**Magnetic origami crawler: product brief**

**Who needs it and why**
- University laboratories that study soft robots want a small crawler, folded from sheet and driven by a magnetic field from outside, for demonstrations and trials.
- We are a small workshop. Each robot is made to order for one laboratory and tuned on that laboratory's coils before handover.
- Volume: 20 a year.

**What it must do**
- Crawl straight ahead at 12 mm/s or more on a level track.
- Climb a step 7 mm high.
- Stop when the field is taken away, and stand ready to start again.
- Cover at least 8 m in total before it needs replacing.
- It carries no payload.

**What it must fit**
- Start box, robot at rest: 90 mm long, 50 mm wide and 20 mm high inside.
- Mass: 3 g at most.
- No cable or tether to the robot.

**The customer's coils**
- Two coil pairs surround the track, one giving an upright field and the other a lengthwise field. Both are even over the whole robot.
- Upright: up to 130 mT held continuously, and 200 mT at peak.
- Lengthwise: up to 50 mT, in either direction.
- Either field can change by up to 800 mT/s.
- The field can be programmed freely and adjusted for each robot.

**Where it works**
- Indoors and dry.
- On card and on dry, fine sand.

**Open to the designer**
- Everything inside these limits, including the way it moves, how it is made and who supplies it.

The designer's answer:

## What an even field can do

The coils' field is even, so it turns a magnet but does not pull it along. All motion has to come from magnets that turn against each other or against the ground. With only 3 g to spend, I make the body its own bearing and return spring.

At 12 mm/s and a cycle of about 0.6 s, each stride must gain about 7.2 mm. I plan for 12 mm of contraction and allow 2.5 mm for slip at the feet. The load cases are:

- closing the body by 12 mm against its creases
- lifting the head over 7 mm without tipping the robot

## A body that folds as one

| Choice | Option | At the brief's limits | Result |
|---|---|---|---|
| Body | Plain accordion, 40 mm wide | Three neck valleys in series give 0.064 N mm/rad; the head's 0.17 N mm would fold them right over | Rejected |
| | Dual Miura fold | Side walls stiffen the back; the neck needs about 0.010 N mm a degree (estimate) | Chosen |
| Magnets | Both slopes of all six peaks | 12 × 0.20 + 2 × 0.15 + 0.55 = 3.25 g | Too heavy |
| | Peaks 1, 4 and 6, and the front feet | 6 × 0.20 + 2 × 0.15 + 0.55 = 2.05 g, or 2.1 g with the adhesive | Chosen |
| Magnetisation | In the plane of the back films | At a 51° slope only cos 51° = 0.63 of the torque remains | Needs 1.6 times the field |
| | Tilted 45° into the sheet | At least 0.99 remains | Chosen |

The sheet has twelve pleats of 8.5 mm, resting at 42°. That gives 102 × cos 42° = 76 mm of length. The back is 8.5 mm wide at the peaks and 20 mm at the valleys. On each side follow a 10 mm flank, nearly upright at rest, and a 10 mm foot. Flank, pleat rise and sheet together make the height: 10 + 5.7 + 0.3 = 16 mm.

A Miura sheet with stiff facets has one freedom, so filmed peaks fold the bare ones too. Real facets bend a little. That allows the head to lift, but it also means that the filmed peaks make most of the stride.

## Keeping the films out of each other's way

The films are 0.8 mm thick and stand back 1 mm from the valleys. Two films facing each other across a valley would meet at 2 × atan(0.925/1) = 86°. An evenly shared stride closes the valleys from 96° to 77°, so filmed peaks may not be neighbours. Peaks 1, 4 and 6 satisfy this, as some other sets would. Against a bare pleat, a film stays clear down to 48°.

At the hip, an evenly shared stride closes the flank over the foot film to 48°. A 1 mm margin would touch there, so the foot films stand back 1.5 mm and stay clear to 36°. If the front peak takes more than its share, the flank can still come to rest on the rubber.

## Which way north points

On each filmed slope, north points toward the crest, tilted 45° into the sheet. The slope runs from 42° to 51° in a stride, so north stays nearly level. An upright field turns the two films of a peak against each other and shuts it. Their moments almost cancel, so the lengthwise field hardly acts on them.

The foot films are tilted 45° the other way, and their north stands nearly upright. A field leaning toward the head presses the toes down; one leaning toward the tail lifts them. One coil pair therefore mainly works the stride and the other the head.

## Creases soft enough to leave a reserve

A back film has 66.6 mm³ × 200 kA/m = 13.3 mA m². At 55 mT upright and 17 mT toward the head, the back films give 4.37 N mm and the foot films 0.22 at the end of the stride. Together they draw the body in with 4.59 / (102 × sin 51.3°) = 0.058 N.

Creases of the full 0.25 mm thickness would be (0.25/0.09)³ = 21 times as stiff as a 0.09 mm web, and would resist with over 1 N. So each crease is a band 1.5 mm wide, relieved from the inner face to 0.09 mm. Uncut, that web would still be three times too stiff and would take about all of the coils' continuous upright field, even before the corners bind. Dashes 0.6 mm wide go through it and leave 324 ties, each 0.9 mm wide. The dashes meet in a star at every corner, where four creases would otherwise strain one another most.

- One tie: 1.15 × 0.5 N mm × (0.09/0.25)³ × 0.9/1.5 = 0.016 N mm/rad.
- All ties at 12 mm: 2 × 0.236 N mm of bending work / 12 mm × 1.35 for binding at the corners = 0.053 N.
- Feet and repulsion between films: about 0.005 N.

The need is thus 0.058 N, which the walk's 55 mT just gives. At 130 mT the films pull 0.13 N, a reserve of 2.2 times for the contraction, and at the coils' peak of 200 mT they pull 0.20 N.

## Lifting the head without tipping over

The neck bends over the first three valleys. At 20° the toes rise 25.3 × sin 20° + 10 × (1 − cos 20°) = 9.3 mm.

| State | Head torque given | Needed |
|---|---|---|
| Contracted, 15°, 55 mT upright, 28 mT lengthwise | 0.43 N mm | 0.14 + 15 × 0.010 = 0.29 |
| Extended, 20°, 32 mT lengthwise | 0.56 N mm | 0.17 + 20 × 0.010 = 0.37 |

The upright field presses a raised head back down, by 0.21 N mm in the first state. Soft creases keep that field low, so they help the lift as well. The whole robot then feels 0.60 N mm nose up, and would tip over its tail at about 0.7: 0.0206 N of weight, about 35 mm ahead of the tail. This is the walk's tightest margin against tipping.

The cycle is grip, contract, lift, extend, lower: 0.62 s in all. The foot films pass the sheet's front edge by 0.5 mm, so that rubber reaches the ground about 0.17 mm before the sheet's front edge does. That is little, so a slight lean presses the head down before the body contracts.

## Pieces for twenty robots a year

| Piece | Count | Material | Process | What it asks of the shape |
|---|---|---|---|---|
| Folded sheet | 1 | Fabric: wet-laid cellulose and polyester nonwoven, 125 g/m² | Laser relief, dashes and outline; gathered on a former and set warm | Flat facets, one developable blank of 102 × 60 mm |
| Back film | 6 | Silicone with 75 % NdFeB powder by weight | Engraved and cut from cured sheet, then magnetised | Constant thickness, marked outer face |
| Foot film, left and right | 1 each | The same | The same | The same, with a keyed corner |

Cutting from sheet needs no mould for three film shapes. The polyester in the nonwoven lets the rest angle be set by heat. The films are magnetised at about 3 T on a 45° wedge. RTV silicone adhesive is bought. There is no wiring.

## Building and tuning one

1. Cut a coupon from the same sheet and set the relief depth by its crease rate, since stiffness goes with the cube of the web.
2. Relieve, dash and cut the blank. Gather it on the former and set it.
3. Measure its push at 12 mm.
4. Bond the back films, then the foot films, grooves outward, with the adhesive kept off the crease bands.
5. Set the upright field in proportion to the push: 55 mT for 0.053 N. Raise the leans from below until the toes stand 9 mm high.

A loose film can be bonded again. A tired sheet means a new robot.

## Check against the brief

| Target | Verdict |
|---|---|
| 90 × 50 × 20 mm | Met: 76.9 × 40.9 × 16.3 mm over the films |
| 3 g | Met: 2.1 g by estimate, 2.2 g with a small allowance |
| No tether | Met: the outside field turns the films, and nothing electric is on board |
| Stops without field, ready to start again | Stop met: nothing else drives it, though the creases first open the body by up to 12 mm. Full return to the rest length is to be tested |
| Coil limits | Met: 55 of 130 mT upright, 40 of 50 mT lengthwise at a step, at most 533 of 800 mT/s; a sheet a quarter stiffer needs 69 mT and 573 mT/s |
| 12 mm/s | To be tested: 9.5 mm / 0.62 s = 15.3 mm/s, if slip stays at 2.5 mm. Straight running is to be tested with it |
| 7 mm step | To be tested: toes rise 9.3 mm |
| 8 m of travel | To be tested: 842 strides; the coupon must hold its angle within 5° over 1000 swings |
| Card and dry sand, indoors | To be tested |

Weak spots that stay open:

- **Crease life.** An even stride strains the ties by 0.09 × 0.32/(2 × 1.5) = 1.0 percent, but the end peaks do more than their share and may reach about 3.5 percent. If they take a set, the body gets shorter. Should the coupon show this, the crease bands must be wider, since the strain falls as their width grows.
- **Tuning.** Leans a fifth above the walk's would stand the robot on its tail, so each robot is trimmed on its own laboratory's coils.
- **Climbing.** The 40 mT lean rears the robot on its tail until the upright field balances it. The climb relies on this, so the angle at which it balances must be worked out before release, and the lean cut if that is too steep.
- **Tail.** The last cell curls off the ground during contraction. The tipping sum counts on the tail being down again when the head lifts; that is still to be worked out. If it isn't down, the lift needs less lean.

design.py (build123d, millimetres) builds the pieces and their assembly, and ends with product, the parts list, where each made piece names the folder of its shop programs. Its other words: bodies: what moves as one, the first standing still; joins: how the copies of a body hold; joints: a tree, each at 0 in the pose drawn; flexible: thin and springy; rolls: how it runs on the floor; order: each copy with the way it comes from, and how far; show: about six seconds of the product at work; along: threaded on before the wire is fixed; flexes: a piece that bends as the hinge; yearly: how many are made in a year; spec: the ratings, loads, sizes and flows of such a product; turn: leaves its place by turning; drives: what moves each axis.

FILE: design.py
"""Magnetic origami crawler: one sheet folded into a dual Miura-ori along dashed creases, and eight magnetic silicone films.

A field from outside turns the films. An upright field closes the pleats; leaning toward the head, it presses the rubber toes down,
so the tail is drawn up. Leaning toward the tail, it raises the head. When the upright part goes, the creases spring open and push
the raised head forward. Nothing electric is on board.
"""

import math
from itertools import combinations, pairwise

from build123d import *


# The fold pattern. All cells are alike, all facets are flat, and the two sides are mirror images.
CELLS = 6                       # a cell is one peak: a rising and a falling pleat
PLEATS = 2 * CELLS
PLEAT = 8.5                     # from one cross line to the next
CREST = 8.5                     # width of the back at a peak
VALLEY = 20                     # width of the back between two peaks
FLANK = 10                      # from the shoulder crease to the hip crease
FOOT = 10                       # from the hip crease to the edge
ZIGZAG = (VALLEY - CREST) / 2   # how far these creases run sideways in one pleat
NEAR, FAR = -1, 1               # the far flank and feet mirror the near ones
SHOULDER, HIP, TOE = 0, 1, 2    # the three zigzag lines along each side
SLOPE = 42                      # degrees at which the pleats rest. Unloaded it is straight and level; on uneven ground it droops and bends

PAPER = 0.25
STIFFNESS = 0.5                 # N mm, a softly bonded grade; a facet twists like a hinge of 0.3 N mm a radian on its diagonal

# The 103 creases are thin, dashed bands. They fold either way, to 150 degrees before the facets meet; the stride takes them to 132.
BAND = 1.5                      # width of the relief in the inner face
WEB = 0.09                      # what it leaves; a coupon from the same sheet fixes the depth by the crease's rate
DASH = 0.6                      # width of the dashes, which go through and meet in a star at each corner
TIE, TIE_PITCH = 0.9, 3.3       # the 324 ties between the dashes are the hinges
SPREAD = 1.15                   # the web beside a tie bends with it
TIE_RATE = SPREAD * STIFFNESS * (WEB / PAPER) ** 3 * TIE / BAND  # 0.016 N mm a radian, or 0.0048 for each mm of crease
BINDING = 1.35                  # a tie turns beside its crease's line, so the four creases of a corner also strain one another
RATE_BAND = 0.25                # a finished sheet may be this share stiffer or softer

# The films: silicone filled with NdFeB powder, magnetised before they are bonded.
FILM = 0.8
POWDER = 75                     # per cent by weight
GRAIN = 25                      # microns, isotropic powder
FILM_DENSITY = 3.0              # g/cm3
PULSE = 3                       # T that magnetise them
MAGNETISATION = 200             # kA/m that they keep
# North points up the pleat toward its crest line, tilted out of the film's outer face by these degrees. A third into the stride
# it lies level in the back films, so that those of a peak cancel, and stands upright in the foot films
BACK_TILT, FOOT_TILT = -45, 45
FILM_PLEATS = (1, 2, 7, 8, 11, 12)  # both slopes of peaks 1, 4 and 6
FILM_MARGIN = 0.5               # keeps the dashes free; the adhesive stays off the creases' bands
VALLEY_MARGIN = 1               # the facing pleat stays clear until the valley is shut to 48 degrees; the stride leaves 70
HIP_MARGIN = 1.5                # the flank stays clear until the hip is shut to 36 degrees, and then rests on the rubber
TOE_LIP = 0.5                   # the foot films pass the front edge, so that the head stands on rubber
KEY = 1.5                       # clipped corner of a foot film: with the beads outward it lies in front, at the hip
BEAD = 0.8
BEADS = 9
GROOVE_WIDTH, GROOVE_DEPTH = 0.15, 0.3

# Motion
STRIDE = 12                     # contraction in the walk
SLIP = 2.5                      # of each stride, lost at the feet
NECK = 4                        # the middle one of the three valleys that share the head's bend
HEAD_DIP, HEAD_LIFT = 3, 20     # degrees; lifted, the toes are 9 high, for a step of 7
SHUT_LIFT = 15                  # degrees of that lift which come before the body extends
GRIP = 1                        # degrees of dip that anchor the head on its toes; more raises the trunk
STEPS = 3
SLOW = 3

# The field of the laboratory's two coil pairs, in T: one is upright, the other leans it toward the tail
FIELD = 0.055                   # upright, for the stride; it is set in proportion to the push of each finished sheet
RATED_FIELD, PEAK_FIELD = 0.13, 0.2  # what the upright pair can give: a reserve for the contraction alone, 2.2 and 3.4 times its need
PRESS = -0.017                  # lean that holds the toes down
# One cycle is five even ramps: (seconds, upright, toward the tail). Beside each, the N mm with which both parts of the field then
# turn the head and the whole robot nose up. The head needs 0.14 for its weight (0.17 extended) and 0.010 a degree for the neck:
# 0.29 at 15 degrees, 0.37 at 20. The robot keeps its feet down between -0.60 (about the toes) and 0.71 (about the tail; 0.85 extended).
WALK = (
    (0.04, 0, -0.008),          # grip: -0.15, -0.13; the weight goes onto the toes
    (0.12, FIELD, PRESS),       # contract: -0.27, -0.37; the last cell curls off the ground, and the tail is drawn up
    (0.22, FIELD, 0.028),       # lift: 0.43, 0.60 at 15 degrees; the weight goes onto the tail
    (0.18, 0, 0.032),           # extend: 0.56, 0.47 at 20 degrees; the creases push the raised head forward
    (0.06, 0, 0),               # lower: 9.5 mm in 0.62 s, or 15.3 mm/s
)
# At a step, slowly and with more lean in the lift, until four peaks are over its edge; the walk, with half of its lean toward the tail, then draws the tail up.
# The leans are trimmed on each robot by the height of its toes, from below: a fifth more than the walk's stands it on its tail.
CLIMB = ((0.1, 0, -0.008), (0.25, FIELD, PRESS), (0.4, FIELD, 0.04), (0.4, 0, 0.028), (0.2, 0, 0))


def sin(degrees):
    return math.sin(math.radians(degrees))


def cos(degrees):
    return math.cos(math.radians(degrees))


def flank_angle(slope):
    """Radians by which a cross line turns down at the shoulder, and out again at the hip."""
    return 2 * math.atan2(PLEAT * sin(slope), ZIGZAG)


PITCH, RISE = PLEAT * cos(SLOPE), PLEAT * sin(SLOPE)
LENGTH = PLEATS * PITCH
SHUT_SLOPE = math.degrees(math.acos((LENGTH - STRIDE) / (PLEATS * PLEAT)))  # at the end of the stride
WALL = PAPER / cos(SLOPE)       # the sheet's thickness in an upright section
INSIDE, OUTSIDE = -WALL / 2, WALL / 2
RELIEF = OUTSIDE - WEB / cos(SLOPE)  # the floor of the creases' bands


def flat(corner):
    """Where a corner lies in the open pattern. A corner is (cross line, zigzag line, side); odd cross lines are crests."""
    line, row, side = corner
    return Vector(line * PLEAT, side * ((CREST if line % 2 else VALLEY) / 2 + (0, FLANK, FLANK + FOOT)[row]))


def folded(corner, face=0):
    """Where a corner lies in the folded sheet: in its middle, on its INSIDE or OUTSIDE face, or on the floor of the RELIEF."""
    line, row, side = corner
    turn = flank_angle(SLOPE)
    mitre = 0 if row == TOE else face * math.tan(turn / 2)
    y = (CREST if line % 2 else VALLEY) / 2 + (0, FLANK * math.cos(turn), FLANK * math.cos(turn) + FOOT)[row]
    z = WALL / 2 + RISE * (line % 2) + (FLANK * math.sin(turn) if row == SHOULDER else 0)
    return Vector(line * PITCH, side * (y + mitre), z + face)


def cross_line(line):
    """The six corners of a cross line, from the near toe to the far one."""
    return [(line, row, side) for side in (NEAR, FAR) for row in (SHOULDER, HIP, TOE)[::side]]


def hat(line, face):
    """One face of the sheet's hat-shaped section at a cross line, as (y, z)."""
    return [tuple(folded(corner, face))[1:] for corner in cross_line(line)]


def back_facet(pleat):
    """The corners of a pleat's trapezoid, beginning with its valley edge."""
    valley, crest, side = (pleat - 1, pleat, FAR) if pleat % 2 else (pleat, pleat - 1, NEAR)
    return [(valley, SHOULDER, side), (valley, SHOULDER, -side), (crest, SHOULDER, -side), (crest, SHOULDER, side)]


def foot_facet(side):
    """The corners of the first pleat's foot."""
    return [(0, HIP, side), (1, HIP, side), (1, TOE, side), (0, TOE, side)][::side]


def edges_of(polygon):
    return list(zip(polygon, polygon[1:] + polygon[:1]))


def plane_of(facet, place):
    """The plane of a facet, flat or folded: origin in its middle, x along its first edge, z out of its outer face."""
    a, b, c, d = map(place, facet)
    return Plane((a + b + c + d) / 4, b - a, (b - a).cross(c - a))


def inset(facet, place, margin):
    """A facet in its own plane, with each edge moved inward by its margin."""
    points = [plane_of(facet, place).to_local_coords(place(corner)) for corner in facet]
    ways = [(b - a).normalized() for a, b in edges_of(points)]
    margins = [margin(edge) for edge in edges_of(facet)]
    return [tuple(p + (ways[k] * margins[k - 1] - ways[k - 1] * margins[k]) / ways[k - 1].cross(ways[k]).Z)[:2] for k, p in enumerate(points)]


FACETS = [[a, b, c, d] for line in range(PLEATS) for (a, d), (b, c) in zip(pairwise(cross_line(line)), pairwise(cross_line(line + 1)))]
# Each crease by its two corners, with the facets that it joins
CREASES = {tuple(sorted({*a} & {*b})): (a, b) for a, b in combinations(FACETS, 2) if len({*a} & {*b}) == 2}


def length_of(crease):
    return (flat(crease[1]) - flat(crease[0])).length


def ties(length):
    """How many ties a crease of this length has."""
    return round(length / TIE_PITCH)


def dashes(length):
    """Where each dash of a crease starts and ends. The first and the last run through the corners."""
    pitch = length / ties(length)
    middles = [(k + 0.5) * pitch for k in range(ties(length))]
    return list(zip([-DASH / 2, *(m + TIE / 2 for m in middles)], [*(m - TIE / 2 for m in middles), length + DASH / 2]))


def band_margin(edge):
    return BAND / 2 if tuple(sorted(edge)) in CREASES else 0


def on_relief(corner):
    return folded(corner, RELIEF)


def make_folded_sheet():
    # Sixty facets in one piece: four creases meet at each of the 44 inner corners, so every pleat folds with its neighbours.
    with BuildPart() as sheet:
        # The web runs through the whole outer face
        for line in range(PLEATS + 1):
            with BuildSketch(Plane.YZ.offset(line * PITCH)):
                Polygon(*hat(line, RELIEF), *reversed(hat(line, OUTSIDE)), align=None)
        loft(ruled=True)
        # Between the bands the facets keep the sheet's thickness
        for facet in FACETS:
            with BuildSketch(plane_of(facet, on_relief)):
                Polygon(*inset(facet, on_relief, band_margin), align=None)
        extrude(amount=WEB - PAPER)
        # The dashes
        for crease, facets in CREASES.items():
            start, end = (folded(corner, (RELIEF + OUTSIDE) / 2) for corner in crease)
            one, other = (plane_of(facet, folded).z_dir for facet in facets)
            ridge = Plane(start, end - start, one + other)
            with BuildSketch(ridge):
                for a, b in dashes((end - start).length):
                    with Locations(((a + b) / 2, 0)):
                        Rectangle(b - a, DASH * ridge.z_dir.dot(one))
        extrude(amount=DASH * 0.75, both=True, mode=Mode.SUBTRACT)
    return sheet.part


def film_margin(edge):
    """How far a film stands back from this edge of its facet."""
    lines, rows, _ = map(set, zip(*edge))
    if rows == {SHOULDER}:
        return VALLEY_MARGIN if lines == {0} else FILM_MARGIN
    if len(rows) == 1:
        return HIP_MARGIN if rows == {HIP} else 0
    return -TOE_LIP if lines == {0} else FILM_MARGIN


def film_outline(facet):
    return inset(facet, flat, film_margin)


def bead_middle(facet):
    across = [y for _, y in film_outline(facet)]
    return (min(across) + max(across)) / 2


def north(facet, tilt):
    """The way in which a film is magnetised, in its own coordinates."""
    plane = plane_of(facet, flat)
    return [round(v, 3) + 0 for v in (plane.x_dir.X * cos(tilt), plane.y_dir.X * cos(tilt), sin(tilt))]


def film(facet, keyed_at=None):
    outline = film_outline(facet)
    with BuildPart() as part:
        with BuildSketch() as blank:
            Polygon(*outline, align=None)
            if keyed_at:
                chamfer(blank.vertices().sort_by_distance(outline[facet.index(keyed_at)])[0], KEY)
        extrude(amount=FILM)
        # The lines between the beads
        with BuildSketch(Plane.XY.offset(FILM)):
            with Locations((0, bead_middle(facet))), GridLocations(0, BEAD, 1, BEADS - 1):
                Rectangle(VALLEY, GROOVE_WIDTH)
        extrude(amount=-GROOVE_DEPTH, mode=Mode.SUBTRACT)
    return part.part


def make_back_film():
    # On the robot its north lies level, toward the crest: an upright field turns the two films of a peak against each other.
    return film(back_facet(1))


def make_foot_film_left():
    # On the robot its north points up: a field that leans toward the head presses the toes down, and one toward the tail raises them.
    return film(foot_facet(NEAR), keyed_at=(0, HIP, NEAR))


def make_foot_film_right():
    return film(foot_facet(FAR), keyed_at=(0, HIP, FAR))


def seat(facet):
    """The plane of a film, on the outer face of its facet."""
    return plane_of(facet, folded).offset(PAPER / 2)


# Magnetic moments of the two films on a peak and of the two on the feet, in N mm a tesla
PEAK_MOMENT = 2 * make_back_film().volume * MAGNETISATION / 1000
FOOT_MOMENT = 2 * make_foot_film_left().volume * MAGNETISATION / 1000


def pull(upright, lean):
    """N with which a field draws the body together at the end of the stride, where it is weakest."""
    backs = len(FILM_PLEATS) / 2 * PEAK_MOMENT * upright * cos(SHUT_SLOPE + BACK_TILT)
    feet = FOOT_MOMENT * (upright * cos(SHUT_SLOPE + FOOT_TILT) - lean * sin(SHUT_SLOPE + FOOT_TILT))
    return (backs + feet) / (PLEATS * PLEAT * sin(SHUT_SLOPE))


def lift(upright, lean, slope, pitch):
    """N mm with which a field raises the head's four films, with the pleats at this slope and the head up by this pitch."""
    back = FOOT_MOMENT * cos(slope + FOOT_TILT)
    up = FOOT_MOMENT * sin(slope + FOOT_TILT) + PEAK_MOMENT * sin(slope + BACK_TILT)
    return lean * (up * cos(pitch) - back * sin(pitch)) - upright * (back * cos(pitch) + up * sin(pitch))


def zigzag_fold(slope):
    """Radians by which the shoulder and hip creases are folded."""
    return math.acos(cos(slope) ** 2 * math.cos(flank_angle(slope)) - sin(slope) ** 2)


def push_back():
    """N with which the creases resist at the end of the stride."""
    across = sum(ties(length_of((a, b))) for a, b in CREASES if a[0] == b[0])
    along = sum(ties(length_of((a, b))) for a, b in CREASES if a[0] != b[0])
    work = TIE_RATE / 2 * (across * math.radians(2 * (SHUT_SLOPE - SLOPE)) ** 2 + along * (zigzag_fold(SHUT_SLOPE) - zigzag_fold(SLOPE)) ** 2)
    return BINDING * 2 * work / STRIDE


if __name__ == "__main__":
    back_film = make_back_film()
    assembly = Compound(children=[
        Location() * make_folded_sheet(),  # Folded sheet-1
        *[seat(back_facet(pleat)).location * back_film for pleat in FILM_PLEATS],  # Back film
        seat(foot_facet(NEAR)).location * make_foot_film_left(),  # Foot film left-1
        seat(foot_facet(FAR)).location * make_foot_film_right(),  # Foot film right-1
    ])

SHEET = "Folded sheet-1"
BACK_FILMS = [f"Back film-{n + 1}" for n in range(len(FILM_PLEATS))]
FOOT_FILMS = ["Foot film left-1", "Foot film right-1"]
FILM_FACETS = [*map(back_facet, FILM_PLEATS), foot_facet(NEAR), foot_facet(FAR)]
FILM_STOCK = {"material": "silicone", "finish": "#333d41 rubber", "filler": f"{POWDER}% by weight isotropic NdFeB powder, {GRAIN} microns",
              "g_cm3": FILM_DENSITY, "kA_m": MAGNETISATION}
FLEX = "contraction and lift"
CONTRACT, PITCH_UP = f"{FLEX}.slide", f"{FLEX}.turn"
GRIP_TIME, CONTRACT_TIME, LIFT_TIME, EXTEND_TIME, LOWER_TIME = (ramp[0] for ramp in WALK)
RATED_LIFT = lift(*WALK[2][1:], SHUT_SLOPE, SHUT_LIFT)  # the walk's weakest: contracted, against the whole upright field
PEAK_LIFT = lift(*CLIMB[2][1:], SHUT_SLOPE, SHUT_LIFT)  # at a step

product = {
    "name": "Magnetic origami crawler",
    "yearly": 20,  # a laboratory's trial pieces
    "pieces": {
        "Folded sheet": {"folder": "folded_sheet", "material": "fabric", "finish": "#f0efea card", "flexible": True},
        "Back film": {"folder": "back_film", **FILM_STOCK, "north": north(back_facet(1), BACK_TILT)},
        "Foot film left": {"folder": "foot_film_left", **FILM_STOCK, "north": north(foot_facet(NEAR), FOOT_TILT)},
        "Foot film right": {"folder": "foot_film_right", **FILM_STOCK, "north": north(foot_facet(FAR), FOOT_TILT)},
    },
    # The sheet runs through head and trunk alike, and each film tilts with its own facet
    "bodies": {"trunk": [SHEET, *BACK_FILMS[2:]], "head": [*BACK_FILMS[:2], *FOOT_FILMS]},
    "joins": [[SHEET, copy, "glue"] for copy in BACK_FILMS + FOOT_FILMS],  # RTV silicone adhesive between the bands, 0.05 thick
    "joints": [{"name": FLEX, "type": "turn-slide", "on": "trunk", "moves": "head", "at": [NECK * PITCH, 0, folded((NECK, SHOULDER, FAR)).Z], "axis": [1, 0, 0], "about": [0, 1, 0],
                "range": {"slide": [0, STRIDE], "turn": [-HEAD_DIP, HEAD_LIFT]}, "flexes": SHEET}],
    # The actuators are the films on the sheet that they fold; their two coil pairs stand outside the robot.
    # Contraction, by the back films: 0.13 N at the end of the stride, against 0.053 of the creases, 0.003 of the feet and 0.002 with which the films repel each other.
    # Lift, by the head's four films: 0.43 N mm against 0.29 when contracted, and 0.56 against 0.37 when extended.
    "drives": [
        {"joint": CONTRACT, "by": [SHEET, BACK_FILMS[1]], "rated": round(pull(RATED_FIELD, PRESS), 2), "peak": round(pull(PEAK_FIELD, PRESS), 2), "speed": STRIDE / CONTRACT_TIME, "brake": False},
        {"joint": PITCH_UP, "by": [SHEET, FOOT_FILMS[0]], "rated": round(RATED_LIFT / 1000, 5), "peak": round(PEAK_LIFT / 1000, 5), "speed": round((HEAD_LIFT + GRIP) / (LOWER_TIME + GRIP_TIME)), "brake": False},
    ],
    "rolls": {"along": [-1, 0, 0], "wheels": []},  # it crawls: the trunk advances only while the toes hold
    "order": [{"put": [SHEET]}, *({"put": [copy], "from": seat(facet).z_dir, "travel": 25} for copy, facet in zip(BACK_FILMS + FOOT_FILMS, FILM_FACETS))],
    "show": [phase for step in range(STEPS) for phase in (
        {"move": {PITCH_UP: -GRIP}, "seconds": SLOW * GRIP_TIME},
        {"move": {CONTRACT: STRIDE, "roll": step * (STRIDE - SLIP) + STRIDE}, "seconds": SLOW * CONTRACT_TIME},
        {"move": {PITCH_UP: SHUT_LIFT}, "seconds": SLOW * LIFT_TIME},
        {"move": {CONTRACT: 0, PITCH_UP: HEAD_LIFT, "roll": (step + 1) * (STRIDE - SLIP)}, "seconds": SLOW * EXTEND_TIME},
        {"move": {PITCH_UP: 0}, "seconds": SLOW * LOWER_TIME},
    )],
    # The mass is an estimate; these pieces come to 2.1 g: 0.55 of sheet, 1.5 of filled film, and the adhesive.
    "spec": {"grams": 2.2, "size": [76, 40, 16], "field": {"walk": WALK, "climb": CLIMB}},
}
